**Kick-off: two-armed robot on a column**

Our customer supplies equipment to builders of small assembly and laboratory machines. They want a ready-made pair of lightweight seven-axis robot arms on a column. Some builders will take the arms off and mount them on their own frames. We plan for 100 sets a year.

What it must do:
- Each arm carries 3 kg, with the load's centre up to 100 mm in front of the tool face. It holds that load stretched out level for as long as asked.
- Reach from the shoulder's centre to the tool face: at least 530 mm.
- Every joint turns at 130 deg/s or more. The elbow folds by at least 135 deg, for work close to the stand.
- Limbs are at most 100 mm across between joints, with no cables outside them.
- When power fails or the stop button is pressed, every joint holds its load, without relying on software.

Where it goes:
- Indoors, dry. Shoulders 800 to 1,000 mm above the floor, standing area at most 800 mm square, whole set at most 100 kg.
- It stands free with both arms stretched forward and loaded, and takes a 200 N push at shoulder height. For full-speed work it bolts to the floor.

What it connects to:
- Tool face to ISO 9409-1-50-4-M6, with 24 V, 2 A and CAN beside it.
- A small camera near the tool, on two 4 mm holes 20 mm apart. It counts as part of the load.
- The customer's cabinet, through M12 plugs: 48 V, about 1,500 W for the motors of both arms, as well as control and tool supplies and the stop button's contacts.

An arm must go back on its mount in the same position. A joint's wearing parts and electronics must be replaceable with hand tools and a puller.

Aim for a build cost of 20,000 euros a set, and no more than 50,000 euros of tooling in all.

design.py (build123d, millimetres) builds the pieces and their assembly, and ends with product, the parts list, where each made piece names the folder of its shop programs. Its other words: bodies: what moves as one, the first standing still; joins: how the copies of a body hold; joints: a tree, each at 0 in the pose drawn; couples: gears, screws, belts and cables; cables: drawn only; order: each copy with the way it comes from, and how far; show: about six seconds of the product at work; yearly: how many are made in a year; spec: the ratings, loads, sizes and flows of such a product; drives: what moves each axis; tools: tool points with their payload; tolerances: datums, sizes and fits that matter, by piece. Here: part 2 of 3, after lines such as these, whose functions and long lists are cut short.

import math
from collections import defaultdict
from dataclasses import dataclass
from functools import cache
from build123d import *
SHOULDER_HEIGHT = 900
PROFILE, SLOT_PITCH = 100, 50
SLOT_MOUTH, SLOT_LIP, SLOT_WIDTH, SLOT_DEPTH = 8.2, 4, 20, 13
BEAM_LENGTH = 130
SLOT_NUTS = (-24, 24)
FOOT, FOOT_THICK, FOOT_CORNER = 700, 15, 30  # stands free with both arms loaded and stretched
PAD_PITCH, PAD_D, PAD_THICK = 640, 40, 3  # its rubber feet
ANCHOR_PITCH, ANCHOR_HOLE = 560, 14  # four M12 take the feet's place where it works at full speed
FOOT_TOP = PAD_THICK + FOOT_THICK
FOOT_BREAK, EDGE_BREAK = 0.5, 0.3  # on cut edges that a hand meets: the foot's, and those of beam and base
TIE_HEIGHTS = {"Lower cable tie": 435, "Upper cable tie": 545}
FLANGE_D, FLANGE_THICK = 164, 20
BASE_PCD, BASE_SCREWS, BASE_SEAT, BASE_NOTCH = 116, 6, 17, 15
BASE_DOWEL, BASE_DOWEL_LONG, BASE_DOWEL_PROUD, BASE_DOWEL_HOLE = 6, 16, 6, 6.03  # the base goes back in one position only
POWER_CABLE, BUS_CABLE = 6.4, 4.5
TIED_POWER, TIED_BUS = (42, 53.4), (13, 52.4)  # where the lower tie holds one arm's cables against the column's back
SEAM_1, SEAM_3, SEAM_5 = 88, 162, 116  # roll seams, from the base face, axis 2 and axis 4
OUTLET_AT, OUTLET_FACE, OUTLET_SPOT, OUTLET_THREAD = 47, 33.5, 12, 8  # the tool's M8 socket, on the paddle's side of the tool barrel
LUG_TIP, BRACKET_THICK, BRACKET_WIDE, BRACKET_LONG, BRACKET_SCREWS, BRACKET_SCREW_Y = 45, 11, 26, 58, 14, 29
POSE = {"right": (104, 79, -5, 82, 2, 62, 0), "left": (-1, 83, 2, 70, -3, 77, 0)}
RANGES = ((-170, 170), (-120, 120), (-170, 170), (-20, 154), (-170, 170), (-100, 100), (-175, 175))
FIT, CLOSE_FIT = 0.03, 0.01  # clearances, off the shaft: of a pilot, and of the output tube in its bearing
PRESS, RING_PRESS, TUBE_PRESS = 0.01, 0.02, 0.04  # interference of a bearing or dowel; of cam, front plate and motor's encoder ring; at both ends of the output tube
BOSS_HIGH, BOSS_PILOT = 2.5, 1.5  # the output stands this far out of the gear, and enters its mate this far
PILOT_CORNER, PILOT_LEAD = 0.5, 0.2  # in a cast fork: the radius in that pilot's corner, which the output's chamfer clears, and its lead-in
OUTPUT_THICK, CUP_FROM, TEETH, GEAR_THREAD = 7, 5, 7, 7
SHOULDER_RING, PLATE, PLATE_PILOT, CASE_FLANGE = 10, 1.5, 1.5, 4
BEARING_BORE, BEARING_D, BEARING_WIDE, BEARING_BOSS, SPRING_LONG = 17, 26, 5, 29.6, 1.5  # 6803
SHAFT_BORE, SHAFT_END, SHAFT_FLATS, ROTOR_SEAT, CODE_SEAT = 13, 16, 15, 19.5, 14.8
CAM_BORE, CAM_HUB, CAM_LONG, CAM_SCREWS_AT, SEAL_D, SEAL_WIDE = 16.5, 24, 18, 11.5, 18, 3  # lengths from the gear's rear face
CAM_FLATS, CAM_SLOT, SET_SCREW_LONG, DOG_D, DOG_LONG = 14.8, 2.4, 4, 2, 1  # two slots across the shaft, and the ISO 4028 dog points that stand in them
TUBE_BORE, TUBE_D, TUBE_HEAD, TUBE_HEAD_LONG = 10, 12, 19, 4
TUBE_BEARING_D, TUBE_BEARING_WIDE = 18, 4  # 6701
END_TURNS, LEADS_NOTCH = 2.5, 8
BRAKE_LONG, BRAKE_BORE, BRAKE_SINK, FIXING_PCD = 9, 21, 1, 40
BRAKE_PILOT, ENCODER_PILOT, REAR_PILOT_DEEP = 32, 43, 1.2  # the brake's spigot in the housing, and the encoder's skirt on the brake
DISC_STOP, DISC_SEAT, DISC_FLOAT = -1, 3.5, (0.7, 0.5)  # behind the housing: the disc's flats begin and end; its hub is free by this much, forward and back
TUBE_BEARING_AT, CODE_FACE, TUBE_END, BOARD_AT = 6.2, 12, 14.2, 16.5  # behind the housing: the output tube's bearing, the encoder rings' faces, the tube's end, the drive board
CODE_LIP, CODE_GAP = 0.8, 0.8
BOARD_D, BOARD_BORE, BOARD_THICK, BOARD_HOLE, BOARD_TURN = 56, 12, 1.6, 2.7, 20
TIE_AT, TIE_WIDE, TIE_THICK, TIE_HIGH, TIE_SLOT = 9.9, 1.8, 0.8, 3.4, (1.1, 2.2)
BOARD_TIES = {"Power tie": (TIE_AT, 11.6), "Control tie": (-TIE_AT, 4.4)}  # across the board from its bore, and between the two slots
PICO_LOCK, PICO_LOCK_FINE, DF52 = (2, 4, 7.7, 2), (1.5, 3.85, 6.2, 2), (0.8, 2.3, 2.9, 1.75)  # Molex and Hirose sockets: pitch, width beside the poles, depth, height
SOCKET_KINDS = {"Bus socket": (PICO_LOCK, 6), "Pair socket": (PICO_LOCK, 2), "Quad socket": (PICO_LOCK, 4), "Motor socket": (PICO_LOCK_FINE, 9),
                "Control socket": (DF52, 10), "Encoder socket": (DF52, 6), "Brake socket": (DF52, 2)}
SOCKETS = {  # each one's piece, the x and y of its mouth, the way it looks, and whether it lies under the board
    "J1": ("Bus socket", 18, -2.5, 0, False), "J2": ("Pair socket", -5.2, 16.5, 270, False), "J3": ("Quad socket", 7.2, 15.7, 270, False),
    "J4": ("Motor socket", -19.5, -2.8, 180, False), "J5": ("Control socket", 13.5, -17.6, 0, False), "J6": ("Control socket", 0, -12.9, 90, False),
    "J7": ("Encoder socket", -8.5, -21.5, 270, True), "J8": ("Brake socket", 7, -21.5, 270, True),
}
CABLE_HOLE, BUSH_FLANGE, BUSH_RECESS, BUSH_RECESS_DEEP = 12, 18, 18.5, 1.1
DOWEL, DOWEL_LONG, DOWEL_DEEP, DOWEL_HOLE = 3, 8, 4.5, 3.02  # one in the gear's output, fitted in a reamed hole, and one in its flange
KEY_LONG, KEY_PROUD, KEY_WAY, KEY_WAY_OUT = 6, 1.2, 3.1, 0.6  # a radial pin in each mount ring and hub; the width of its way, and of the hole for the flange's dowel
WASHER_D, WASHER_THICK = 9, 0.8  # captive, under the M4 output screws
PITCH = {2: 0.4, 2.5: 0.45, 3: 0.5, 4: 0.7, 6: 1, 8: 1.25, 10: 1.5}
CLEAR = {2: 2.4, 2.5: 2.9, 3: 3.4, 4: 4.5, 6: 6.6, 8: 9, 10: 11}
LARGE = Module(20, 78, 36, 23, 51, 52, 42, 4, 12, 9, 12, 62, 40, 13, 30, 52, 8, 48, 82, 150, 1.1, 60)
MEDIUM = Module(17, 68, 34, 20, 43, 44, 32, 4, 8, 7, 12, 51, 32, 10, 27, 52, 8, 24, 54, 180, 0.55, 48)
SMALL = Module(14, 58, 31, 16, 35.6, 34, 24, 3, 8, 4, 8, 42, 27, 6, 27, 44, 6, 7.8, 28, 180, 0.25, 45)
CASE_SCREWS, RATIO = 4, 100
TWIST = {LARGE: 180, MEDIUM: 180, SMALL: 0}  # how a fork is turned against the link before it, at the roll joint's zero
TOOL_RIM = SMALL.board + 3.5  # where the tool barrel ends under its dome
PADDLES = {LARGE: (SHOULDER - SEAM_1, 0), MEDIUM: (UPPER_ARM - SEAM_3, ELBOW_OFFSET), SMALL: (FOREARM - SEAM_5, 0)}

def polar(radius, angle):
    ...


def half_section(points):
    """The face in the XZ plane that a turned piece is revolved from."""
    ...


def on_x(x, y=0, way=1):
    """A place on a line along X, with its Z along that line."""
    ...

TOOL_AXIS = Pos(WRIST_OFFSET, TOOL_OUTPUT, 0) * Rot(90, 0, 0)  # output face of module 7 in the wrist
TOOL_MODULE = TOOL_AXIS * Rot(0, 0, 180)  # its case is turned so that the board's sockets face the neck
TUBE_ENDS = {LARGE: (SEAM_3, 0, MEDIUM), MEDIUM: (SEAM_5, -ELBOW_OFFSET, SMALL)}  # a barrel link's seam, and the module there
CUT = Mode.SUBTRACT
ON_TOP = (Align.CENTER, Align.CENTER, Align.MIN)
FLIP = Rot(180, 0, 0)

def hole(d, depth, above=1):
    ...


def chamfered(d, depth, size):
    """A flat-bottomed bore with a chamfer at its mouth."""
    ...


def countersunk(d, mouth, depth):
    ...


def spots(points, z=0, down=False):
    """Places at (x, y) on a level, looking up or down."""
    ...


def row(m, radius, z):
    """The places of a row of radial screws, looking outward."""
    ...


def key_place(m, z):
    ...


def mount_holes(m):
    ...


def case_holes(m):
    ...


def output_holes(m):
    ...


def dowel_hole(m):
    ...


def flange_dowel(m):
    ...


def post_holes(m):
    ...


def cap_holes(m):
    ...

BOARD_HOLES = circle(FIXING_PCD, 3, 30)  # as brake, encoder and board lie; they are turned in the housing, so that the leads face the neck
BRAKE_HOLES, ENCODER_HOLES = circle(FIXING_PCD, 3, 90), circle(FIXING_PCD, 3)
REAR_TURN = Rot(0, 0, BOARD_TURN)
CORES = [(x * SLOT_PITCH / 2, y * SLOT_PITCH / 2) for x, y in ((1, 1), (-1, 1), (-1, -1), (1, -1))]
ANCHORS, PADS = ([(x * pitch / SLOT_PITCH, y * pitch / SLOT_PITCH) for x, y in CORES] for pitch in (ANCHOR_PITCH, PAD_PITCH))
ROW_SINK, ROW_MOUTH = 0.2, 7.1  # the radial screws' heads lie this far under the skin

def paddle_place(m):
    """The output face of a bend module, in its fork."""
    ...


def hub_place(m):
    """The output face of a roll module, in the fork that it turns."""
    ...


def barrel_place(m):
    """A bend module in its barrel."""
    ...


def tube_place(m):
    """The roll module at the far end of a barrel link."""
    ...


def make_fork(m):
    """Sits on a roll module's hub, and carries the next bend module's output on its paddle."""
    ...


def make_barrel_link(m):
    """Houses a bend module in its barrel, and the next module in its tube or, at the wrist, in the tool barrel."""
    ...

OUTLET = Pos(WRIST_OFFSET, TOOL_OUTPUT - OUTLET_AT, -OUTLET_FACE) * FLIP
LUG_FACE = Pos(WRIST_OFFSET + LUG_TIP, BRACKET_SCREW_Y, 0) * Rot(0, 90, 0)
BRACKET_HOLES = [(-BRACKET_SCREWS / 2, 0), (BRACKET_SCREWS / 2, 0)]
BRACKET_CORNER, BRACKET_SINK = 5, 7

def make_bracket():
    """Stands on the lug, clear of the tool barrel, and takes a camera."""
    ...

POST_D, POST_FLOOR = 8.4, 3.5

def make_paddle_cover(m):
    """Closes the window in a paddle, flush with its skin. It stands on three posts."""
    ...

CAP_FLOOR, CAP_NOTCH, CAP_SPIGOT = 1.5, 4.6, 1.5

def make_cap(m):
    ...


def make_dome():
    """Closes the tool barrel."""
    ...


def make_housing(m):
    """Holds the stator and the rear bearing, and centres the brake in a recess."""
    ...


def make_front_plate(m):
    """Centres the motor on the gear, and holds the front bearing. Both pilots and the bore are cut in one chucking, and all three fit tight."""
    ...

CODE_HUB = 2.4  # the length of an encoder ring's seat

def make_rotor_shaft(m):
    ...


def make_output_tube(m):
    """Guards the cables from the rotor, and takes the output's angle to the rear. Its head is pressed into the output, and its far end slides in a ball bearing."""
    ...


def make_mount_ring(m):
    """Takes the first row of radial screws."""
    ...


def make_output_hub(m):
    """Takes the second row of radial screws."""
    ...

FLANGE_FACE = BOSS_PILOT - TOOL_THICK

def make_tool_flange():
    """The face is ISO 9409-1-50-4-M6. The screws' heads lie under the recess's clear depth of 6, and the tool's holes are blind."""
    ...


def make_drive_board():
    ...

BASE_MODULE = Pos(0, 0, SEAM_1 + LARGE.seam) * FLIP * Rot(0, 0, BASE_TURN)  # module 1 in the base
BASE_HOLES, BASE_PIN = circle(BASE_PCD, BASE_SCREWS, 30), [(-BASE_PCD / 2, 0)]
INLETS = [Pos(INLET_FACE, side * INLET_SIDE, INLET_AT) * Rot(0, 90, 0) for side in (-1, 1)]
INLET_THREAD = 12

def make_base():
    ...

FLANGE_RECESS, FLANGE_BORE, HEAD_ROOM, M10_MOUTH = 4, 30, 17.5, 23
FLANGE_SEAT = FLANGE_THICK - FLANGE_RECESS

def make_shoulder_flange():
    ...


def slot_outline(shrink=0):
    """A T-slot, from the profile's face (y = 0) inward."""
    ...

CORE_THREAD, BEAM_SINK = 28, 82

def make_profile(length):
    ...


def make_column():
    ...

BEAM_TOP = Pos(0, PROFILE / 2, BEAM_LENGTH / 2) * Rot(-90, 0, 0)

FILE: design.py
def make_beam():
    """Lies across the column; four screws, sunk to the solid under its lower cores, hold it down."""
    with BuildPart() as beam:
        add(make_profile(BEAM_LENGTH))
        with Locations(BEAM_TOP):
            with Locations(CORES):
                add(hole(CLEAR[10], PROFILE + 1), mode=CUT)
                add(chamfered(HEAD_ROOM, BEAM_SINK, EDGE_BREAK), mode=CUT)
    return beam.part


def make_foot_plate():
    with BuildPart() as foot:
        with BuildSketch():
            RectangleRounded(FOOT, FOOT, FOOT_CORNER)
            with Locations(ANCHORS):
                Circle(ANCHOR_HOLE / 2, mode=CUT)
        extrude(amount=FOOT_THICK)
        chamfer(foot.edges().group_by(Axis.Z)[-1] + foot.faces().sort_by(Axis.Z)[0].outer_wire().edges(), FOOT_BREAK)
        with Locations(spots(CORES, 0, down=True)):
            add(countersunk(10, M10_MOUTH, FOOT_THICK + 1), mode=CUT)
    return foot.part


HEADS = {2: (3.8, 1.5), 2.5: (4.5, 2), 3: (5.5, 2.5), 4: (7, 3), 8: (13, 6), 10: (16, 8)}  # head and key


def make_screw(d, length, sunk=False):
    """ISO 4762, or ISO 10642 if sunk."""
    head, key = (2.24 * d, 0.63 * d) if sunk else HEADS[d]
    top = [(d / 2, (d - head) / 2), (head / 2, 0), (0, 0)] if sunk else [(d / 2, 0), (head / 2, 0), (head / 2, d, -0.08 * d), (0, d)]
    with BuildPart() as screw:
        revolve(half_section([(0, -length), (d / 2, -length, -0.1 * d), *top]), Axis.Z)
        with BuildSketch(Plane.XY.offset(top[-1][1])):
            RegularPolygon(key / 2, 6, major_radius=False)
        extrude(amount=-0.45 * d, mode=CUT)
    return screw.part


def make_washer_screw(length):
    """ISO 4762 M4, with the plain washer of ISO 10644 captive under its head."""
    with BuildPart() as screw:
        add(make_screw(4, length))
        add(hole(WASHER_D, WASHER_THICK, 0))
    return screw.part


def make_round(*outline):
    with BuildPart() as part:
        revolve(half_section(list(outline)), Axis.Z)
    return part.part


def make_ring(bore, outside, start, end):
    return make_round((bore / 2, start, -0.2), (outside / 2, start), (outside / 2, end), (bore / 2, end))


def race(m, gap):
    """The line of the crossed rollers, between the output bearing's rings."""
    r, middle = m.body / 2 - 4 + gap, (BOSS_HIGH + m.race_to) / 2
    return [(r, BOSS_HIGH), (r, middle - 1.8), (r + 1.8, middle), (r, middle + 1.8), (r, m.race_to)]


def make_roller_inner_ring(m):
    """The output. In the larger sizes its race reaches back round the cup."""
    boss, head = (m.boss - FIT) / 2, TUBE_HEAD / 2
    skirt = [(m.cup / 2 + 0.5, m.race_to), (m.cup / 2 + 0.5, OUTPUT_THICK)] * (m.race_to > OUTPUT_THICK)
    with BuildPart() as ring:
        revolve(half_section([(head, 0, -0.3), (boss, 0, -PILOT_CORNER), (boss, BOSS_HIGH), *race(m, 0), *skirt, (head, OUTPUT_THICK), (head, CUP_FROM), (7, CUP_FROM),
                              (7, TUBE_HEAD_LONG), (head, TUBE_HEAD_LONG)]), Axis.Z)
        with Locations(spots(output_holes(m), 0, down=True)):
            add(hole(m.out_screw, OUTPUT_THICK), mode=CUT)
        with Locations(spots(dowel_hole(m), 0, down=True)):
            add(hole(DOWEL - PRESS, DOWEL_DEEP), mode=CUT)
    return ring.part


def make_roller_outer_ring(m):
    r = (m.body - FIT) / 2
    return make_round((r, BOSS_HIGH, -0.5), (r, m.race_to), *race(m, 0.06)[::-1])


def gear_threads(m):
    """Each as its mouth and its end."""
    return [((*p, m.seat), (*p, m.seat + GEAR_THREAD)) for p in mount_holes(m)] + [((*p, m.gear), (*p, m.gear - GEAR_THREAD)) for p in case_holes(m)]


def make_circular_spline(m):
    """The toothed steel ring in its aluminium case."""
    r, g, groove, teeth = (m.body - FIT) / 2, m.gear, m.body / 2 - 2, m.cup / 2 + 0.05
    with BuildPart() as ring:
        revolve(half_section([(r - 3.3, m.race_to), (r, m.race_to), (r, m.seat), (m.flange / 2, m.seat), (m.flange / 2, g), (groove + 0.7, g), (groove + 0.7, g - 0.8),
                              (groove - 0.7, g - 0.8), (groove - 0.7, g), (m.gear_pilot / 2, g), (m.gear_pilot / 2, g - 2), (teeth, g - 2), (teeth, g - 2 - TEETH),
                              (r - 3.3, g - 2 - TEETH)]), Axis.Z)
        with Locations(spots(mount_holes(m), m.seat, down=True) + spots(case_holes(m), g)):
            add(hole(3, GEAR_THREAD), mode=CUT)
        with Locations(spots(flange_dowel(m), m.seat, down=True)):
            add(hole(DOWEL - PRESS, DOWEL_DEEP), mode=CUT)
    return ring.part


def make_flexspline(m):
    r, mouth, floor, boss = m.cup / 2, m.gear - 2, OUTPUT_THICK + 0.6, round(0.3 * m.cup)
    return make_round((7, CUP_FROM), (TUBE_HEAD / 2, CUP_FROM), (TUBE_HEAD / 2, OUTPUT_THICK), (boss, OUTPUT_THICK), (boss, floor), (r - 0.3, floor, 0.6), (r - 0.3, mouth - TEETH),
                      (r, mouth - TEETH), (r, mouth), (r - 0.7, mouth), (r - 0.7, floor + 0.6), (7, floor + 0.6))


def cam_screws(m):
    """The two set screws' places, looking outward."""
    return [Rot(0, 0, turn) * Pos(CAM_HUB / 2, 0, m.gear - CAM_SCREWS_AT) * Rot(0, 90, 0) for turn in (90, 270)]


def make_wave_generator(m):
    """The cam with its flexible bearing. Its hub is shrunk on up to the front bearing's inner ring, and holds the lip seal."""
    r, g, bore, hub = m.cup / 2 - 0.75, m.gear, CAM_BORE / 2, CAM_HUB / 2
    a, b, front, seal = g - 2 - TEETH, g - 2.2, g - CAM_LONG, (SEAL_D - PRESS) / 2
    with BuildPart() as cam:
        revolve(half_section([(seal, front, -0.3), (hub, front, -0.5), (hub, a + 1), (r - 1, a + 1), (r - 1, a), (r, a, -0.3), (r, b), (r - 1, b), (r - 1, b - 1), (9.8, b - 1), (9.8, g),
                              (bore, g, -0.3), (bore, front + SEAL_WIDE), (seal, front + SEAL_WIDE)]), Axis.Z)
        with Locations(cam_screws(m)):
            add(hole(3, hub - bore + 1), mode=CUT)
    return cam.part


def make_set_screw():
    """ISO 4028 M3 x 4, with a dog point."""
    neck = DOG_LONG - SET_SCREW_LONG
    with BuildPart() as screw:
        revolve(half_section([(0, -SET_SCREW_LONG), (DOG_D / 2, -SET_SCREW_LONG), (DOG_D / 2, neck), (1.5, neck, -0.3), (1.5, 0), (0, 0)]), Axis.Z)
        with BuildSketch():
            RegularPolygon(0.75, 6, major_radius=False)
        extrude(amount=-1.5, mode=CUT)
    return screw.part


def make_lip_seal():
    """Lip and open groove face the gear's grease, at z = 0, so that pressure in the gear closes the lip."""
    r = SEAL_D / 2
    return make_round((5.95, 0.4), (6.4, 0.4), (7.7, 2.1), (8.2, 2.1), (8.2, 0), (r, 0), (r, SEAL_WIDE), (7.6, SEAL_WIDE), (5.95, 0.8))


def make_o_ring(m):
    with BuildPart() as ring:
        Torus(m.body / 2 - 2, 0.5)
    return ring.part


def make_stator(m):
    """The wound stack, with its potted end turns."""
    r, a, b, coil = m.stator / 2 - 0.02, m.stack_from, m.stack_to, m.rotor / 2 + 2.8
    return make_round((m.rotor / 2 + 0.4, a), (coil, a), (coil, a - END_TURNS, 1), (r - 1.2, a - END_TURNS, 1), (r - 1.2, a), (r, a), (r, b, -0.3), (r - 1.2, b),
                      (r - 1.2, b + END_TURNS, 1), (coil, b + END_TURNS, 1), (coil, b), (m.rotor / 2 + 0.4, b))


DISC_D, DISC_FROM, DISC_THICK, BRAKE_THREAD = 34.6, 1.2, 1.2, 4.5


def make_brake(m):
    """Friction plate, armature and magnet body, from the housing's back. The coil's ring is unbroken: all holes go through a pole, outside the disc."""
    r, bore, slot, a, b = m.brake_d / 2, BRAKE_BORE / 2, DISC_D / 2 + 0.3, DISC_FROM - 0.1, DISC_FROM + DISC_THICK + 0.1
    spring, spigot, step_at = BEARING_D / 2, (BRAKE_PILOT - FIT) / 2, (ENCODER_PILOT - FIT) / 2
    front = [(spring, 0), (spring, 0.1 - REAR_PILOT_DEEP, -0.3), (spigot, 0.1 - REAR_PILOT_DEEP, -0.3), (spigot, 0)]
    rear = [(r, BRAKE_LONG - REAR_PILOT_DEEP), (step_at, BRAKE_LONG - REAR_PILOT_DEEP), (step_at, BRAKE_LONG, -0.3)]
    with BuildPart() as brake:
        revolve(half_section([(bore, 0), *front, (r, 0), *rear, (bore, BRAKE_LONG), (bore, b), (slot, b), (slot, a), (bore, a)]), Axis.Z)
        with Locations(spots(BRAKE_HOLES, BRAKE_LONG)):
            add(hole(BOARD_HOLE, BRAKE_LONG), mode=CUT)
            add(hole(5.2, BRAKE_SINK), mode=CUT)
        with Locations(spots(ENCODER_HOLES, BRAKE_LONG)):
            add(hole(2, BRAKE_THREAD), mode=CUT)
    return brake.part


def make_brake_disc():
    """Its bore slides on the rotor shaft's two flats, so that the armature presses it on to the friction plate and both faces grip."""
    hub, a, b, start, end = BRAKE_BORE / 2 - 0.5, DISC_FROM, DISC_FROM + DISC_THICK, DISC_STOP + DISC_FLOAT[0], DISC_SEAT - DISC_FLOAT[1]
    with BuildPart() as disc:
        revolve(half_section([(7, start), (hub, start), (hub, a), (DISC_D / 2, a), (DISC_D / 2, b), (hub, b), (hub, end), (7, end)]), Axis.Z)
        with BuildSketch():
            Circle(SHAFT_END / 2)
            Rectangle(SHAFT_END + 1, SHAFT_FLATS, mode=Mode.INTERSECT)
        extrude(amount=DISC_SEAT, both=True, mode=CUT)
        with Locations(Pos(0, 0, end - 0.15), Pos(0, 0, start + 0.15) * FLIP):
            Cone(SHAFT_END / 2, SHAFT_END / 2 + 0.3, 0.3, mode=CUT)
    return disc.part


# The encoder is an inductive kit: two printed rings on hubs, one within the other, and a stator with the coils of both. It has no magnets.
CODE_D, CODE_PART, ENCODER_D = 34, 24, 45  # the motor's ring, where the two rings part, the stator


def make_motor_code_ring():
    """Pressed on to the shaft's shoulder; a puller grips behind its web. Its hub holds the output tube's bearing."""
    bore, hub, web, inner, seat_r = CODE_SEAT / 2, BRAKE_BORE / 2 - 0.5, BRAKE_LONG + 0.6, CODE_PART / 2 + 0.3, (TUBE_BEARING_D - PRESS) / 2
    return make_round((bore, DISC_SEAT, -0.2), (hub, DISC_SEAT), (hub, web), (CODE_D / 2, web), (CODE_D / 2, CODE_FACE), (inner, CODE_FACE), (inner, web + 0.7), (seat_r, web + 0.7, -0.3),
                      (seat_r, TUBE_BEARING_AT), (8.2, TUBE_BEARING_AT), (8.2, DISC_SEAT + CODE_HUB), (bore, DISC_SEAT + CODE_HUB))


def make_output_code_ring():
    """Pressed on until its lip meets the tube's end."""
    bore, hub, web, end, r = (TUBE_D - CLOSE_FIT - TUBE_PRESS) / 2, 7.2, CODE_FACE - CODE_LIP, TUBE_END + CODE_LIP, CODE_PART / 2 - 0.3
    return make_round((bore, web - 0.4, -0.2), (hub, web - 0.4), (hub, web), (r, web), (r, CODE_FACE), (hub, CODE_FACE), (hub, end, -0.3), (TUBE_BORE / 2, end, 0.5),
                      (TUBE_BORE / 2, TUBE_END), (bore, TUBE_END))


ENCODER_AT, ENCODER_SEAT, ENCODER_THREAD = CODE_FACE + CODE_GAP, BRAKE_LONG + 2.5, 7  # its coils, its screws' heads, and the thread in each of its posts


def make_encoder():
    """The stator, with its chips behind it, on a carrier ring. That is centred on the brake, has three screws of its own, and carries the drive board on three posts."""
    a, r, room, skirt, foot = ENCODER_AT, ENCODER_D / 2, CODE_D / 2 + 0.5, ENCODER_PILOT / 2, BRAKE_LONG - REAR_PILOT_DEEP + 0.2
    with BuildPart() as encoder:
        revolve(half_section([(7.7, a), (room, a), (room, BRAKE_LONG), (skirt, BRAKE_LONG), (skirt, foot), (r, foot), (r, a + 1), (13, a + 1), (13, a + 1.8), (8.5, a + 1.8),
                              (8.5, a + 1), (7.7, a + 1)]), Axis.Z)
        for holes, start, end in ((BRAKE_HOLES, foot, ENCODER_SEAT - 0.5), (ENCODER_HOLES, ENCODER_SEAT, a + 1)):  # notches for the screws' heads
            with Locations(spots(holes, start)):
                Cylinder(2.8, end - start, align=ON_TOP, mode=CUT)
        with Locations(ENCODER_HOLES):
            Hole(CLEAR[2] / 2)
        with Locations(spots(BOARD_HOLES, BOARD_AT)):
            add(hole(4.5, BOARD_AT - a, 0))
            add(hole(2.5, ENCODER_THREAD), mode=CUT)
    return encoder.part


def make_socket(piece):
    """A locking socket with its keyed plug in it; the mouth is the origin, and looks along +X."""
    (pitch, beside, deep, high), poles = SOCKET_KINDS[piece]
    with BuildPart() as socket:
        Box(deep, pitch * poles + beside, high, align=(Align.MAX, Align.CENTER, Align.MIN))
        with Locations((0, 0, 0.2)):
            Box(pitch, pitch * poles + 1, high - 0.3, align=ON_TOP)
    return socket.part


def make_grommet():
    r, lip, bore = BOARD_BORE / 2, BOARD_BORE / 2 + 1, TUBE_BORE / 2 - 0.25
    return make_round((bore, -1, 0.8), (lip, -1), (lip, 0), (r, 0), (r, BOARD_THICK), (lip, BOARD_THICK), (lip, BOARD_THICK + 1), (bore, BOARD_THICK + 1, 0.8))


def make_board_tie(piece):
    """Through two slots of the drive board, and drawn tight over the leads."""
    inside, high = BOARD_TIES[piece][1] - TIE_THICK, BOARD_THICK + TIE_HIGH
    with BuildPart() as tie:
        with BuildSketch(Plane.XZ):
            with Locations((0, high / 2)):
                RectangleRounded(inside + 2 * TIE_THICK, high + 2 * TIE_THICK, 1)
                Rectangle(inside, high, mode=CUT)
            with Locations((inside / 2, BOARD_THICK + 0.2)):  # its head
                Rectangle(2.8, 3, align=Align.MIN)
        extrude(amount=TIE_WIDE / 2, both=True)
    return tie.part


OUTLET_LONG = 4


def make_tool_socket():
    """Screwed in to its collar, it stays out of the barrel's bore."""
    r = OUTLET_THREAD / 2
    return make_round((0, -OUTLET_LONG), (r, -OUTLET_LONG), (r, 0), (5.5, 0), (5.5, 3.3), (4.5, 3.3), (4, 5.5), (0, 5.5))


def make_gland():
    with BuildPart() as gland:
        revolve(half_section([(3.25, -8), (INLET_THREAD / 2, -8), (INLET_THREAD / 2, 5.5), (8.4, 5.5), (8.4, 16.5), (6, 22), (3.25, 22)]), Axis.Z)
        with BuildSketch():
            RegularPolygon(7.5, 6, major_radius=False)
            Circle(5, mode=CUT)
        extrude(amount=3.5)
    return gland.part


def make_slot_nut():
    with BuildPart() as nut:
        with BuildSketch():
            Polygon(*slot_outline(0.1)[::-1], align=None)
            with Locations((0, 0)):
                Rectangle(SLOT_WIDTH, 3, mode=CUT)
        extrude(amount=8, both=True)
        with Locations(Rot(-90, 0, 0)):
            add(hole(6, SLOT_DEPTH - 2), mode=CUT)
    return nut.part


def make_cable_tie(*cables):
    """Drawn tight round the column, and over the cables on its back."""
    edge = PROFILE / 2 - 4
    centres = Wire.make_polygon([(edge, -edge), (edge, edge), *((x, y - 0.6) for x, y in cables), (-edge, edge), (-edge, -edge)])
    with BuildPart() as tie:
        with BuildSketch():
            add(Face(centres.offset_2d(5)))
            with Locations((-30, PROFILE / 2 + 3)):
                Rectangle(7, 5)
            add(Face(centres.offset_2d(4)), mode=CUT)
        extrude(amount=3.6)
    return tie.part


def make_magnet_rotor(m):
    bore, a, b = ROTOR_SEAT / 2 + 0.02, m.stack_from, m.stack_to
    return make_round((bore, a, -0.3), (m.rotor / 2, a), (m.rotor / 2, b), (bore, b))


def raceway(r, wide, deep):
    return [(r, wide / 2 - 1), (r - deep, wide / 2), (r, wide / 2 + 1)]


def make_bearing_inner_ring(bore, outside, wide):
    return make_round((bore / 2, 0, -0.3), (outside / 2, 0), *raceway(outside / 2, wide, 0.5), (outside / 2, wide), (bore / 2, wide, -0.3))


def make_bearing_outer_ring(inner, outside, wide):
    """With the balls, and the seals that stand back from its faces."""
    r, lip = outside / 2 - 1.3, inner / 2 + 0.02
    return make_round((lip, 0.3), (r, 0.3), (r, 0), (outside / 2, 0, -0.3), (outside / 2, wide, -0.3), (r, wide), (r, wide - 0.3), (lip, wide - 0.3), *raceway(lip, wide, 0.5)[::-1])


def make_cable_bush(wall):
    """Its flange is shut in between the recess and the output tube's head, and it stands out of the wall's far side."""
    r, bore = (CABLE_HOLE - FIT) / 2, TUBE_BORE / 2
    return make_round((bore, -wall - 1, 0.6), (r, -wall - 1, -0.2), (r, -1), (BUSH_FLANGE / 2, -1), (BUSH_FLANGE / 2, 0), (bore, 0, 0.6))


def make_dowel(d, length):
    return make_round((0, 0), (d / 2, 0, -d / 10), (d / 2, length, -d / 10), (0, length))


def make_pad():
    return make_round((0, -PAD_THICK), (0.42 * PAD_D, -PAD_THICK), (PAD_D / 2, 0), (0, 0))


PLUG_D, PLUG_LONG = 18, 45


def make_plug():
    r = PLUG_D / 2
    return make_round((0, 0), (r - 3.5, 0), (r - 1, 12), (r, 12), (r, PLUG_LONG - 8, -0.5), (6, PLUG_LONG - 8), (6, PLUG_LONG), (0, PLUG_LONG))


# ---------------------------------------------------------------- where each copy stands, what holds it, and when it goes in
PLACES, BODIES = defaultdict(list), defaultdict(list, stand=[])
JOINS, JOINTS, COUPLES, DRIVES, TOOLS, CABLES, ORDER = [], [], [], [], [], [], []
AXES = ("shoulder swing", "shoulder lift", "upper arm roll", "elbow", "forearm roll", "wrist bend", "tool roll")
LINKS = ("shoulder fork", "shoulder barrel", "upper arm fork", "elbow barrel", "forearm fork", "wrist", "tool flange")
FORKS = {LARGE: "Shoulder fork", MEDIUM: "Upper arm fork", SMALL: "Forearm fork"}
BARRELS = {LARGE: "Shoulder barrel", MEDIUM: "Elbow barrel", SMALL: "Wrist"}
FRONT, REAR = (0, 0, -1), (0, 0, 1)
OUTPUT_SCREWS = {LARGE: ("Washer screw M4x16", WASHER_THICK), MEDIUM: ("Washer screw M4x14", WASHER_THICK), SMALL: ("Screw M3x10", 0)}
POWER_PAIR, POWER_QUAD, CONTROL_LEAD, PHASE_LEAD, TOOL_LEAD, TWIN_LEAD, FLAT_LEAD = 2.4, 2.9, 2.3, 1.8, 1.7, 1, 0.8
STRANDS = {-1: (POWER_PAIR, "red rubber"), 0: (CONTROL_LEAD, "yellow rubber"), 1: (POWER_QUAD, "red rubber")}  # the harness, lane by lane
LANE = 2.6
EAST, WEST, NORTH, SOUTH = (1, 0, 0), (-1, 0, 0), (0, 1, 0), (0, -1, 0)


def point(place, *xyz):
    return [round(v, 3) for v in (place * Pos(*xyz)).position]


def way(place, *xyz):
    return [round(v, 6) for v in ((place * Pos(*xyz)).position - place.position).normalized()]


def put(piece, body, place):
    PLACES[piece].append(place)
    BODIES[body].append(f"{piece}-{len(PLACES[piece])}")
    return BODIES[body][-1]


def put_all(piece, body, place, spots_on_it):
    return [put(piece, body, place * spot) for spot in spots_on_it]


def step(copies, place=None, side=REAR, travel=40):
    """One step of the assembly: the copies come from that side of a place."""
    return {"put": copies} if place is None else {"put": copies, "from": way(place, *side), "travel": travel}


def group(name, steps):
    ORDER.append({"group": name, "steps": steps})
    return [f"@{name}"]


def hinge(name, on, moves, place, **more):
    JOINTS.append({"name": name, "type": "hinge", "on": on, "moves": moves, "at": point(place, 0, 0, 0), "axis": way(place, *REAR), **more})


def wire(d, finish, *legs):
    """A cable through legs of (body, place, [(point, direction), ...])."""
    CABLES.append({"d": d, "finish": finish, "through": [[body, point(place, *p), way(place, *to)] for body, place, spots_on_it in legs for p, to in spots_on_it]})


def backward(legs):
    return [(body, place, [(p, tuple(-v for v in to)) for p, to in reversed(spots_on_it)]) for body, place, spots_on_it in reversed(legs)]


def abreast(body, place, spots_on_it, aside):
    """A leg that runs beside the given one, along that place's Y."""
    return body, place, [((x, y + aside, z), to) for (x, y, z), to in spots_on_it]


def through_tube(m, case_body, case, out_body, out, lane):
    """From a socket that faces the bore, under its tie, over the grommet and down the output tube. The ties take the twist."""
    _, x, y, *_ = SOCKETS[{-1: "J2", 0: "J6", 1: "J3"}[lane]]
    s, aside, bend, crest = math.copysign(1, y), lane * LANE, 3 * STRANDS[lane][0], m.top + 1.1 + STRANDS[lane][0] / 2
    on_board = [((x, y, crest - 0.7), ((aside - x) / 10, -s, 0.1)), ((0.35 * x + 0.65 * aside, s * TIE_AT, crest - 0.3), ((aside - x) / 11, -s, 0.11)),
                ((0.1 * x + 0.9 * aside, s * (bend - 2.2), crest), ((aside - x) / 30, -s, 0)), ((aside, -s * 2.2, crest - bend), FRONT)]
    return [(case_body, case * REAR_TURN, on_board), abreast(out_body, out, [((0, 0, 10), FRONT)], -aside)]


def off_board(m, body, case, lane, rise, angle):
    """From a socket that faces the neck, over the board's edge: down into a barrel, or up into a tube."""
    _, x, y, *_ = SOCKETS["J1" if lane else "J5"]
    bend, level, (c, s) = 3 * STRANDS[lane][0] + 0.2, m.top + 0.4 + STRANDS[lane][0] / 2, polar(1, angle)
    y, start = y + lane * POWER_PAIR / 2, x + (0.7 if lane else 1.3)
    return body, case * REAR_TURN, [((x, y, level), EAST), ((start, y, level), EAST), ((start + bend * s, y, level + rise * bend * (1 - c)), (c, 0, rise * s))]


def module_leads(m, body, rear):
    """The leads of motor and brake pass outside the brake's rim, the encoder's lies behind it, and all stay clear of what turns."""
    _, x, y, *_ = SOCKETS["J4"]
    r, bend, low, high, apart = max(m.brake_d / 2 + 2.5, 27), 3 * PHASE_LEAD + 0.1, m.stack_to + 1.3, m.top + 1.5, 3 * PICO_LOCK_FINE[0]
    for k in (-1, 0, 1):
        wire(PHASE_LEAD, "blue rubber", (body, rear, [((max(bend - r, 1.5 - m.stator / 2), y + 2.2 * k, low), WEST), ((-r, y + 2.2 * k, low + bend), REAR), ((-r, y + apart * k, high - bend), REAR),
                                                      ((bend - r, y + apart * k, high), EAST), ((x + 0.5, y + apart * k, high), EAST)]))
    _, x, y, *_ = SOCKETS["J8"]
    under, out = m.board - 1, max(m.brake_d / 2 + 3.5, 26.5)
    wire(TWIN_LEAD, "white rubber", (body, rear, [((x, -math.sqrt((m.brake_d / 2) ** 2 - x**2), m.back + 6), SOUTH), ((x, -out, m.back + 11), REAR), ((x, y - 0.5, under), NORTH)]))
    _, x, y, *_ = SOCKETS["J7"]
    wire(FLAT_LEAD, "white rubber", (body, rear, [((*polar(ENCODER_D / 2, 215), m.back + ENCODER_AT + 0.5), (*polar(1, 250), 0)), ((x - 3.2, y - 3.2, under - 0.3), (1, -0.15, 0.1)),
                                                  ((x, y - 0.3, under), NORTH)]))

def module(m, name, case_body, case, out_body, out, hollow=True):
    """The steps that build one joint module. Only stator and magnets are bonded; the rest comes apart with keys and a puller.

    Front plate and wave generator go on warm, at 90 C. Before the gear goes on, a dial on the cam sweeps the plate's gear pilot: a drive that is over 0.02 off centre is not built on.
    The motor's encoder ring is pressed while the shaft's front end is still open to an anvil, through the bore that the lip seal takes afterwards.
    Output tube and dowels are pressed into the loose gear, with one anvil under the cup's solid boss and one under the flange, so that no press loads its bearing.
    """
    s, g, rotor, rear = m.size, m.gear, f"{name} rotor", case * REAR_TURN
    fixed = lambda piece, z=0: put(piece, case_body, case * Pos(0, 0, z))
    turning = lambda piece, z=0: put(piece, rotor, case * Pos(0, 0, z))
    output = lambda piece, z=0: put(piece, out_body, out * Pos(0, 0, z))
    behind = lambda piece, z: put(piece, case_body, rear * Pos(0, 0, z))
    housing, stator, plate = fixed(f"Motor housing {s}"), fixed(f"Stator {s}"), fixed(f"Front plate {s}")
    shaft, magnets, cam = turning(f"Rotor shaft {s}"), turning(f"Magnet rotor {s}"), turning(f"Wave generator {s}")
    first, second = ([turning("Rotor bearing inner ring", z), fixed("Rotor bearing outer ring", z)] for z in (g, m.rear_bearing))
    spline, outer, inner, cup = fixed(f"Circular spline {s}"), fixed(f"Crossed roller outer ring {s}"), output(f"Crossed roller inner ring {s}"), output(f"Flexspline {s}")
    o_ring, seal, tube = fixed(f"O-ring {s}", g - 0.4), turning("Lip seal", g - CAM_LONG), output(f"Output tube {s}")
    spring, brake, disc = fixed("Wave spring", m.rear_bearing + BEARING_WIDE), behind(f"Brake {s}", m.back), turning(f"Brake disc {s}", m.back)
    motor_code, output_code, encoder = turning("Motor encoder ring", m.back), output("Output encoder ring", m.back), behind("Encoder stator", m.back)
    third = [output("Tube bearing inner ring", m.back + TUBE_BEARING_AT), turning("Tube bearing outer ring", m.back + TUBE_BEARING_AT)]
    board = behind("Drive board", m.board)
    sockets = {under: [put(piece, case_body, rear * Pos(x, y, m.board if under else m.top) * Rot(0, 0, turn) * (FLIP if under else Rot()))
                       for piece, x, y, turn, side in SOCKETS.values() if side == under] for under in (False, True)}
    grommet = [step([behind("Grommet", m.board)], case, REAR, 10)] if hollow else []
    ties = [put(piece, case_body, rear * Pos(0, y, m.board)) for piece, (y, _) in BOARD_TIES.items() if hollow or y < 0]
    dowel = put("Dowel", out_body, out * Pos(*dowel_hole(m)[0], DOWEL_DEEP - DOWEL_LONG))
    case_dowel = put("Dowel", case_body, case * Pos(*flange_dowel(m)[0], m.seat + DOWEL_DEEP - DOWEL_LONG))
    JOINS.extend([[stator, housing, "glue"], [magnets, shaft, "glue"], [first[0], shaft, "press"], [second[0], shaft, "press"], [tube, inner, "press"], [seal, cam, "press"],
                  [motor_code, shaft, "press"], [output_code, tube, "press"], [dowel, inner, "press"], [case_dowel, spline, "press"], [third[1], motor_code, "press"],
                  [cam, shaft, "press"], [first[1], plate, "press"], [plate, spline, "press"], [plate, housing, "press"],
                  *([socket, board, "solder"] for socket in sockets[False] + sockets[True]), *([tie, board, "tie"] for tie in ties)])
    hinge(rotor, case_body, rotor, case)
    COUPLES.append({"follows": rotor, "drive": name, "ratio": RATIO, "between": [cam, cup], "unit": True})
    DRIVES.append({"joint": name, "by": [stator, magnets], "rated": m.rated, "peak": m.peak, "speed": m.speed, "brake": True})
    module_leads(m, case_body, rear)
    spindle = group(f"{name} spindle", [step([shaft]), step([magnets], case), step(first, case, FRONT, 25), step(second, case, REAR, 25), step([plate], case, FRONT, 25)])
    code = group(f"{name} motor ring", [step([motor_code]), step(third, case, REAR, 10)])
    gear = group(f"{name} gear", [step([inner, cup, outer, spline]), step([tube], case, FRONT, 80), step([dowel, case_dowel], case, FRONT, 30), step([o_ring], case, REAR, 60)])
    drive = group(f"{name} drive", [step([board]), step(sockets[False], case, REAR, 10), step(sockets[True], case, FRONT, 10), *grommet, {"put": ties, "in_place": "tied"}])
    return [step([housing]), step([stator], case, FRONT), step(spindle, case, FRONT, 60), step([cam], case, FRONT, 25),
            *(step([put("Set screw", rotor, case * spot * Pos(0, 0, (CAM_FLATS - CAM_HUB) / 2 + SET_SCREW_LONG))], case * spot, REAR, 8) for spot in cam_screws(m)), step([spring], case, REAR, 25),
            step([brake, disc], case, REAR, 20), step(put_all("Screw M2_5x12", case_body, rear, spots(BRAKE_HOLES, m.back + BRAKE_LONG - BRAKE_SINK)), case, REAR, 20),
            step(code, case, REAR, 15), step([seal], case, FRONT, 10), step(gear, case, FRONT, 80),
            step(put_all("Screw M3x12", case_body, case, spots(case_holes(m), g + PLATE + CASE_FLANGE)), case), step([output_code], case, REAR, 12), step([encoder], case, REAR, 12),
            step(put_all("Screw M2x6", case_body, rear, spots(ENCODER_HOLES, m.back + ENCODER_SEAT)), case, REAR, 20), step(drive, case, REAR, 12),
            step(put_all("Screw M2_5x8", case_body, rear, spots(BOARD_HOLES, m.top)), case, REAR, 20)]


def keyed(m, piece, body, place, z):
    """The steps that give a mount ring or hub its key pin."""
    spot = place * key_place(m, z)
    ring, pin = put(f"{piece} {m.size}", body, place), put("Key pin", body, spot * Pos(0, 0, KEY_PROUD - KEY_LONG))
    JOINS.append([pin, ring, "press"])
    return [step([ring]), step([pin], spot, REAR, 10)]


def mount_screws(m, body, case):
    return step(put_all("Screw M3x16", body, case, spots(mount_holes(m), m.seat - SHOULDER_RING, down=True)), case, FRONT)


def output_screws(m, body, out):
    piece, washer = OUTPUT_SCREWS[m]
    return step(put_all(piece, body, out, spots(output_holes(m), -m.floor - washer, down=True)), out, FRONT)


def cable_bush(m, body, out):
    return step([put(f"Cable bush {m.floor}", body, out * Pos(0, 0, 1 - BUSH_RECESS_DEEP))], out, REAR, 25)


def screw_row(m, body, place, z):
    return [step([put("Row screw", body, place * spot)], place * spot, REAR, 14) for spot in row(m, m.tube / 2 - ROW_SINK, z)]


def cap_steps(m, piece, body, place):
    return [step([put(piece, body, place)], place, REAR, 15), step(put_all("Screw M2x6", body, place, spots(cap_holes(m), CAP_FLOOR)), place, REAR, 25)]


# The harness's ways: through each fork to its paddle; and from a bend module's board down the neck, as the first bend's angle, then distance, drop and slope.
FORK_WAY = {LARGE: [((22, 0, 0), EAST), ((50, 0, -18), (1, 0, -1)), ((78, 0, -39.5), (1, 0, -0.4))],
            MEDIUM: [((22, 0, 0), EAST), ((70, 1, -12), (1, 0.1, -0.4)), ((109, 20, -29.5), (1, 1, -0.6))],
            SMALL: [((12, 0, 0), EAST), ((29, 0, -15), (0.8, 0, -1)), ((47, 0, -30.5), (1, 0, -0.3))]}
DIVES = {LARGE: (35, [(36, -10.5, -1), (58, -22, -0.2)]), MEDIUM: (60, [(33, -17, -0.8)]), SMALL: (95, [(31, -19, -0.8)])}
NECK_LANES = {-1: 2, 0: -6, 1: 4.6}
WRIST_WAY = {-1: ((47, -13, 2.5), (0.3, -1, -0.8)), 0: ((48.5, -17, 10), (0.4, -1, -0.3)), 1: ((47, -14, -1), (0.6, -1, -0.8))}
TOOL_WAY = [((0, -TIE_AT, 1.9), (0, 1, 0.3)), ((6, 8, 5), (1, 0.8, 0)), ((17.5, 13.5, 4.8), (1, 0.2, -0.1)), ((22.8, 14, -2), (0, 0.1, -1)), ((15, 20, -19), (-1, 0.7, -0.6))]  # over board 7


def arm(side, turn):
    """One arm, from its shoulder flange to its tool flange."""
    pose, names = POSE[side], [f"{side} {axis}" for axis in AXES]
    closing, bodies = [], ["stand", *(f"{side} {link}" for link in LINKS)]
    flange = Pos(0, 0, SHOULDER_HEIGHT) * Rot(0, 0, turn) * on_x(BEAM_LENGTH / 2)
    base = flange * Pos(0, 0, FLANGE_THICK)
    plate, pin = put("Shoulder flange", "stand", flange), put("Base dowel", "stand", base * Pos(*BASE_PIN[0], BASE_DOWEL_PROUD - BASE_DOWEL_LONG))
    JOINS.append([pin, plate, "press"])
    ORDER.extend([step(group(f"{side} flange", [step([plate]), step([pin], flange, REAR, 20)]), flange),
                  step(put_all("Stand screw", "stand", flange, spots(CORES, FLANGE_SEAT - 0.3)), flange)])
    case, seam = base * BASE_MODULE, base * Rot(0, -90, 0) * Pos(SEAM_1, 0, 0)
    for spot, (d, finish), socket, lanes in zip(INLETS, (STRANDS[-1], STRANDS[0]), ("J1", "J5"), ((-1, 0, 1), (0,))):
        _, x, y, *_ = SOCKETS[socket]
        for aside in (lane * d for lane in lanes):
            wire(d, finish, ("stand", base * spot, [((0, -aside / 2, -8), FRONT)]), ("stand", case * REAR_TURN, [((x, y + aside, LARGE.top + 0.4 + d / 2), WEST)]))

    # A roll joint, its fork, and the bend joint on the fork's paddle: three times, in three sizes.
    for k, m, sense in ((0, LARGE, -1), (2, MEDIUM, 1), (4, SMALL, 1)):
        before, forked, barrelled = bodies[k : k + 3]
        fork = seam * Rot(pose[k] + TWIST[m], 0, 0)
        out = fork * hub_place(m)
        steps = module(m, names[k], before, case, forked, out)
        hub = group(f"{names[k]} hub", [*keyed(m, "Output hub", forked, out, m.hub_row), cable_bush(m, forked, out)])
        ring = group(f"{names[k]} ring", keyed(m, "Mount ring", before, case, m.row))
        steps += [step(ring, case, FRONT), mount_screws(m, before, case), step(hub, out, FRONT), output_screws(m, forked, out)]
        fitted = [step(group(f"{names[k]} module", steps), case, FRONT, 100), *screw_row(m, before, case, m.row)]
        if m is LARGE:  # module 1 goes into its base on the bench, and is plugged through the open underside
            glands = [step([put("Cable gland", "stand", base * spot)], base * spot) for spot in INLETS]
            fitted = [step(group(f"{side} base", [step([put("Base", "stand", base)]), *glands, *fitted]), base),
                      step(put_all("Screw M8x30", "stand", base, spots(BASE_HOLES, BASE_SEAT)), base, REAR, 90)]
        ORDER.extend([*fitted, step([put(FORKS[m], forked, fork)], out, FRONT), *screw_row(m, forked, out, m.hub_row)])
        hinge(names[k], before, forked, case * FLIP, range=[limit - pose[k] for limit in RANGES[k]])

        link = fork * Pos(*PADDLES[m], 0) * Rot(0, 0, sense * pose[k + 1])
        paddle, bend_case = fork * paddle_place(m), link * barrel_place(m)
        unit = group(f"{names[k + 1]} module", module(m, names[k + 1], barrelled, bend_case, forked, paddle))
        steps = [step([put(BARRELS[m], barrelled, link)]), step(unit, bend_case, REAR, 90), mount_screws(m, barrelled, bend_case)]
        ORDER.extend([cable_bush(m, forked, paddle), step(group(barrelled, steps), paddle, REAR, 90), output_screws(m, forked, paddle)])
        closing += [*cap_steps(m, f"Barrel cap {m.size}", barrelled, bend_case * Pos(0, 0, m.rim)), step([put(f"Paddle cover {m.size}", forked, paddle)], paddle, FRONT, 25),
                    step(put_all("Screw M2_5x8", forked, paddle, spots(post_holes(m), -m.floor - POST_FLOOR, down=True)), paddle, FRONT, 25)]
        hinge(names[k + 1], forked, barrelled, bend_case, range=sorted(sense * (limit - pose[k + 1]) for limit in RANGES[k + 1]))

        over_heads, bend = -m.floor - OUTPUT_SCREWS[m][1] - m.out_screw - 1.8, 3 * POWER_QUAD + 0.3
        in_paddle = [((-m.out_pcd / 2 - 5, 0, over_heads), EAST), ((-bend, 0, over_heads), EAST), ((0, 0, over_heads + bend), REAR)]
        for lane, strand in STRANDS.items():
            wire(*strand, *through_tube(m, before, case, forked, out, lane), abreast(forked, fork, FORK_WAY[m], -lane * LANE), abreast(forked, paddle, in_paddle, -lane * LANE),
                 *backward(through_tube(m, barrelled, bend_case, forked, paddle, lane)))
        dive = [((r, 0, m.top + drop), (1, 0, slope)) for r, drop, slope in DIVES[m][1]]
        necks = {lane: [off_board(m, barrelled, bend_case, lane, -1, DIVES[m][0]), abreast(barrelled, bend_case, dive, aside)] for lane, aside in NECK_LANES.items()}
        if m in TUBE_ENDS:
            length, y, inner = TUBE_ENDS[m]
            case, seam = link * tube_place(m), link * Pos(length, y, 0)
            for lane, strand in STRANDS.items():
                wire(*strand, *necks[lane], *backward([off_board(inner, barrelled, case, lane, 1, 90)]))

    # The tool barrel. No cable passes its turning tube.
    m, wrist, tool = SMALL, bodies[6], bodies[7]
    axis = link * TOOL_AXIS
    case, out = link * TOOL_MODULE, axis * Rot(0, 0, -pose[6])
    unit = group(f"{names[6]} module", module(m, names[6], wrist, case, tool, out, hollow=False))
    ORDER.extend([step(unit, axis, REAR, 90), mount_screws(m, wrist, case),
                  step([put("Tool flange", tool, out)], out, FRONT), output_screws(m, tool, out), step([put("Tool socket", wrist, link * OUTLET)], link * OUTLET),
                  step([put("Camera bracket", wrist, link * LUG_FACE)], link * LUG_FACE),
                  step(put_all("Screw M4x10", wrist, link * LUG_FACE, spots(BRACKET_HOLES, BRACKET_THICK - BRACKET_SINK)), link * LUG_FACE),
                  *closing, *cap_steps(m, "Tool dome", wrist, axis * Pos(0, 0, TOOL_RIM))])
    hinge(names[6], wrist, tool, axis * FLIP, range=[limit - pose[6] for limit in RANGES[6]])
    for lane, strand in STRANDS.items():
        wire(*strand, *necks[lane], (wrist, link, [WRIST_WAY[lane]]), *backward([off_board(m, wrist, case, lane, -1, 90)]))
    _, x, y, *_ = SOCKETS["J6"]
    wire(TOOL_LEAD, "yellow rubber", (wrist, case * REAR_TURN, [((x, y, m.top + 1.4), NORTH), *(((u, v, m.top + w), to) for (u, v, w), to in TOOL_WAY)]),
         (wrist, link * OUTLET, [((0, 0, -OUTLET_LONG), REAR)]))
    TOOLS.append({"on": f"Tool flange-{len(PLACES['Tool flange'])}", "at": point(out, 0, 0, FLANGE_FACE), "payload_kg": 3})
    return base


def stand():
    floor, column = Pos(0, 0, PAD_THICK), Pos(0, 0, FOOT_TOP)
    beam = Pos(-BEAM_LENGTH / 2, 0, SHOULDER_HEIGHT) * Rot(90, 0, 0) * Rot(0, 90, 0)
    post = put("Column", "stand", column)
    nuts = put_all("Slot nut", "stand", Pos(0, -PROFILE / 2, SHOULDER_HEIGHT + SLOT_PITCH / 2), [Pos(x, 0, 0) * Rot(0, 90, 0) * Rot(0, 0, 180) for x in SLOT_NUTS])
    plate, pads = put("Foot plate", "stand", floor), put_all("Rubber foot", "stand", floor, spots(PADS))
    foot = group("foot", [step([post]), step([plate], floor, FRONT), step(put_all("Stand screw", "stand", floor, spots(CORES, 0.3, down=True)), floor, FRONT), step(pads, floor, FRONT)])
    ORDER.extend([step(foot), step([bar := put("Beam", "stand", beam)], floor), step(put_all("Screw M10x35", "stand", beam * BEAM_TOP, spots(CORES, -BEAM_SINK)), floor, REAR, 130),
                  step(nuts[:1], floor, (-1, 0, 0), 60), step(nuts[1:], floor, (1, 0, 0), 60)])
    JOINS.extend([nut, bar, "clamp"] for nut in nuts)
    JOINS.extend([pad, plate, "glue"] for pad in pads)
    for piece, z in TIE_HEIGHTS.items():
        JOINS.append([tie := put(piece, "stand", Pos(0, 0, z)), post, "tie"])
        ORDER.append({"put": [tie], "in_place": "tied"})


# The grey cables hang from the bases, and end in plugs for the cabinet on the floor behind the foot.
DOWN, PLUG_Y = (0, 0, -1), FOOT / 2 + 80


def tied(at):
    return [((*at, z), DOWN) for z in (min(TIE_HEIGHTS.values()) + 5, 90)]


HANGING = {"right": ([((107, 0, 740), (-0.05, 0.1, -1)), ((92, 34, 600), (-0.3, 0.3, -1)), ((56, 55, 505), (-0.4, 0.05, -1)), *tied(TIED_POWER)],
                     [((98, 16, 740), (-0.1, 0.1, -1)), ((86, 50, 610), (-0.3, 0.3, -1)), ((42, 59, 510), (-0.55, 0, -1)), *tied(TIED_BUS)]),
           "left": ([((-91, 9, 620), DOWN), ((-82, 16, 440), (0.12, 0.08, -1)), ((-62, 45, 250), (0.05, 0.1, -1)), ((-60, 57, 90), DOWN)],
                    [((-122, -4, 745), (-0.2, 0.05, -1)), ((-134, 5, 630), DOWN), ((-78, 28, 465), (0.5, 0.1, -1)), ((-58, 48, 350), DOWN), ((-75, 62, 90), DOWN)])}


def supply_cables(side, base):
    for spot, d, hang, piece in zip(INLETS, (POWER_CABLE, BUS_CABLE), HANGING[side], ("Power plug", "Bus plug")):
        x = hang[-1][0][0] * 1.4 - (15 if d == BUS_CABLE else 0)
        ORDER.append(step([put(piece, "stand", Pos(x, PLUG_Y, PLUG_D / 2) * Rot(-90, 0, 0))], Location()))
        wire(d, "#8c8c8a plastic", ("stand", base * spot, [((0, 0, -8), REAR), ((0, 0, 24), REAR)]),
             ("stand", Location(), [*hang, ((x, 130, FOOT_TOP + d / 2 + 1), (0, 1, 0)), ((x, FOOT / 2, FOOT_TOP + d / 2 + 1), (0, 1, 0)), ((x, PLUG_Y, PLUG_D / 2), (0, 1, 0))]))


stand()
for arm_side, arm_turn in zip(POSE, (0, 180)):
    supply_cables(arm_side, arm(arm_side, arm_turn))


def copies(piece, shape):
    return [place * shape for place in PLACES[piece]]


if __name__ == "__main__":
    assembly = Compound(children=[
        *copies("Foot plate", make_foot_plate()),  # Foot plate
        *copies("Column", make_column()),  # Column
        *copies("Beam", make_beam()),  # Beam
        *copies("Shoulder flange", make_shoulder_flange()),  # Shoulder flange
        *copies("Base", make_base()),  # Base
        *copies("Shoulder fork", make_fork(LARGE)),  # Shoulder fork
        *copies("Shoulder barrel", make_barrel_link(LARGE)),  # Shoulder barrel
        *copies("Paddle cover 20", make_paddle_cover(LARGE)),  # Paddle cover 20
        *copies("Barrel cap 20", make_cap(LARGE)),  # Barrel cap 20
        *copies("Upper arm fork", make_fork(MEDIUM)),  # Upper arm fork
        *copies("Elbow barrel", make_barrel_link(MEDIUM)),  # Elbow barrel
        *copies("Paddle cover 17", make_paddle_cover(MEDIUM)),  # Paddle cover 17
        *copies("Barrel cap 17", make_cap(MEDIUM)),  # Barrel cap 17
        *copies("Forearm fork", make_fork(SMALL)),  # Forearm fork
        *copies("Wrist", make_barrel_link(SMALL)),  # Wrist
        *copies("Paddle cover 14", make_paddle_cover(SMALL)),  # Paddle cover 14
        *copies("Barrel cap 14", make_cap(SMALL)),  # Barrel cap 14
        *copies("Tool dome", make_dome()),  # Tool dome
        *copies("Tool flange", make_tool_flange()),  # Tool flange
        *copies("Camera bracket", make_bracket()),  # Camera bracket
        *copies("Motor housing 20", make_housing(LARGE)),  # Motor housing 20
        *copies("Front plate 20", make_front_plate(LARGE)),  # Front plate 20
        *copies("Rotor shaft 20", make_rotor_shaft(LARGE)),  # Rotor shaft 20
        *copies("Output tube 20", make_output_tube(LARGE)),  # Output tube 20
        *copies("Mount ring 20", make_mount_ring(LARGE)),  # Mount ring 20
        *copies("Output hub 20", make_output_hub(LARGE)),  # Output hub 20
        *copies("Circular spline 20", make_circular_spline(LARGE)),  # Circular spline 20
        *copies("Crossed roller outer ring 20", make_roller_outer_ring(LARGE)),  # Crossed roller outer ring 20
        *copies("Crossed roller inner ring 20", make_roller_inner_ring(LARGE)),  # Crossed roller inner ring 20
        *copies("Flexspline 20", make_flexspline(LARGE)),  # Flexspline 20
        *copies("Wave generator 20", make_wave_generator(LARGE)),  # Wave generator 20
        *copies("Stator 20", make_stator(LARGE)),  # Stator 20
        *copies("Magnet rotor 20", make_magnet_rotor(LARGE)),  # Magnet rotor 20
        *copies("Brake 20", make_brake(LARGE)),  # Brake 20
        *copies("Brake disc 20", make_brake_disc()),  # Brake disc 20
        *copies("O-ring 20", make_o_ring(LARGE)),  # O-ring 20
        *copies("Motor housing 17", make_housing(MEDIUM)),  # Motor housing 17
        *copies("Front plate 17", make_front_plate(MEDIUM)),  # Front plate 17
        *copies("Rotor shaft 17", make_rotor_shaft(MEDIUM)),  # Rotor shaft 17
        *copies("Output tube 17", make_output_tube(MEDIUM)),  # Output tube 17
        *copies("Mount ring 17", make_mount_ring(MEDIUM)),  # Mount ring 17
        *copies("Output hub 17", make_output_hub(MEDIUM)),  # Output hub 17
        *copies("Circular spline 17", make_circular_spline(MEDIUM)),  # Circular spline 17
        *copies("Crossed roller outer ring 17", make_roller_outer_ring(MEDIUM)),  # Crossed roller outer ring 17
        *copies("Crossed roller inner ring 17", make_roller_inner_ring(MEDIUM)),  # Crossed roller inner ring 17
        *copies("Flexspline 17", make_flexspline(MEDIUM)),  # Flexspline 17
        *copies("Wave generator 17", make_wave_generator(MEDIUM)),  # Wave generator 17
        *copies("Stator 17", make_stator(MEDIUM)),  # Stator 17
        *copies("Magnet rotor 17", make_magnet_rotor(MEDIUM)),  # Magnet rotor 17
        *copies("Brake 17", make_brake(MEDIUM)),  # Brake 17
        *copies("Brake disc 17", make_brake_disc()),  # Brake disc 17
        *copies("O-ring 17", make_o_ring(MEDIUM)),  # O-ring 17
        *copies("Motor housing 14", make_housing(SMALL)),  # Motor housing 14
        *copies("Front plate 14", make_front_plate(SMALL)),  # Front plate 14
        *copies("Rotor shaft 14", make_rotor_shaft(SMALL)),  # Rotor shaft 14
        *copies("Output tube 14", make_output_tube(SMALL)),  # Output tube 14
        *copies("Mount ring 14", make_mount_ring(SMALL)),  # Mount ring 14
        *copies("Output hub 14", make_output_hub(SMALL)),  # Output hub 14
        *copies("Circular spline 14", make_circular_spline(SMALL)),  # Circular spline 14
        *copies("Crossed roller outer ring 14", make_roller_outer_ring(SMALL)),  # Crossed roller outer ring 14
        *copies("Crossed roller inner ring 14", make_roller_inner_ring(SMALL)),  # Crossed roller inner ring 14
        *copies("Flexspline 14", make_flexspline(SMALL)),  # Flexspline 14
        *copies("Wave generator 14", make_wave_generator(SMALL)),  # Wave generator 14
        *copies("Stator 14", make_stator(SMALL)),  # Stator 14
        *copies("Magnet rotor 14", make_magnet_rotor(SMALL)),  # Magnet rotor 14
        *copies("Brake 14", make_brake(SMALL)),  # Brake 14
        *copies("Brake disc 14", make_brake_disc()),  # Brake disc 14
        *copies("O-ring 14", make_o_ring(SMALL)),  # O-ring 14
        *copies("Drive board", make_drive_board()),  # Drive board
        *copies("Rotor bearing inner ring", make_bearing_inner_ring(BEARING_BORE, 19.9, BEARING_WIDE)),  # Rotor bearing inner ring
        *copies("Rotor bearing outer ring", make_bearing_outer_ring(19.9, BEARING_D, BEARING_WIDE)),  # Rotor bearing outer ring
        *copies("Tube bearing inner ring", make_bearing_inner_ring(TUBE_D, 13.8, TUBE_BEARING_WIDE)),  # Tube bearing inner ring
        *copies("Tube bearing outer ring", make_bearing_outer_ring(13.8, TUBE_BEARING_D, TUBE_BEARING_WIDE)),  # Tube bearing outer ring
        *copies("Lip seal", make_lip_seal()),  # Lip seal
        *copies("Wave spring", make_ring(BRAKE_BORE, BEARING_D - 0.2, 0, SPRING_LONG)),  # Wave spring
        *copies("Motor encoder ring", make_motor_code_ring()),  # Motor encoder ring
        *copies("Output encoder ring", make_output_code_ring()),  # Output encoder ring
        *copies("Encoder stator", make_encoder()),  # Encoder stator
        *copies("Bus socket", make_socket("Bus socket")),  # Bus socket
        *copies("Pair socket", make_socket("Pair socket")),  # Pair socket
        *copies("Quad socket", make_socket("Quad socket")),  # Quad socket
        *copies("Motor socket", make_socket("Motor socket")),  # Motor socket
        *copies("Control socket", make_socket("Control socket")),  # Control socket
        *copies("Encoder socket", make_socket("Encoder socket")),  # Encoder socket
        *copies("Brake socket", make_socket("Brake socket")),  # Brake socket
        *copies("Grommet", make_grommet()),  # Grommet
        *copies("Power tie", make_board_tie("Power tie")),  # Power tie
        *copies("Control tie", make_board_tie("Control tie")),  # Control tie
        *copies("Cable gland", make_gland()),  # Cable gland
        *copies("Tool socket", make_tool_socket()),  # Tool socket
        *copies("Power plug", make_plug()),  # Power plug
        *copies("Bus plug", make_plug()),  # Bus plug
        *copies("Slot nut", make_slot_nut()),  # Slot nut
        *copies("Lower cable tie", make_cable_tie(TIED_POWER)),  # Lower cable tie
        *copies("Upper cable tie", make_cable_tie()),  # Upper cable tie
        *copies("Cable bush 4", make_cable_bush(SMALL.floor)),  # Cable bush 4
        *copies("Cable bush 7", make_cable_bush(MEDIUM.floor)),  # Cable bush 7
        *copies("Cable bush 9", make_cable_bush(LARGE.floor)),  # Cable bush 9
        *copies("Rubber foot", make_pad()),  # Rubber foot
        *copies("Dowel", make_dowel(DOWEL, DOWEL_LONG)),  # Dowel
        *copies("Key pin", make_dowel(DOWEL, KEY_LONG)),  # Key pin
        *copies("Base dowel", make_dowel(BASE_DOWEL, BASE_DOWEL_LONG)),  # Base dowel
        *copies("Set screw", make_set_screw()),  # Set screw
        *copies("Row screw", make_screw(3, 10, sunk=True)),  # Row screw
        *copies("Stand screw", make_screw(10, 35, sunk=True)),  # Stand screw
        *copies("Screw M2x6", make_screw(2, 6)),  # Screw M2x6
        *copies("Screw M2_5x8", make_screw(2.5, 8)),  # Screw M2_5x8
        *copies("Screw M2_5x12", make_screw(2.5, 12)),  # Screw M2_5x12
        *copies("Screw M3x10", make_screw(3, 10)),  # Screw M3x10
        *copies("Screw M3x12", make_screw(3, 12)),  # Screw M3x12
        *copies("Screw M3x16", make_screw(3, 16)),  # Screw M3x16
        *copies("Screw M4x10", make_screw(4, 10)),  # Screw M4x10
        *copies("Washer screw M4x14", make_washer_screw(14)),  # Washer screw M4x14
        *copies("Washer screw M4x16", make_washer_screw(16)),  # Washer screw M4x16
        *copies("Screw M8x30", make_screw(8, 30)),  # Screw M8x30
        *copies("Screw M10x35", make_screw(10, 35)),  # Screw M10x35
    ])

BLACK, BRIGHT = "#1b1b1d paint", "aluminium"


def made(folder, material, finish):
    return {"folder": folder, "material": material, "finish": finish}


def bought(name, finish, grams, **more):
    return {"bought": name, "finish": finish, "grams": grams, **more}


def thread(d, start, end, male=False, pitch=None):
    return {"male": male, "d": d, "pitch": pitch or PITCH[d], "from": list(start), "to": list(end)}
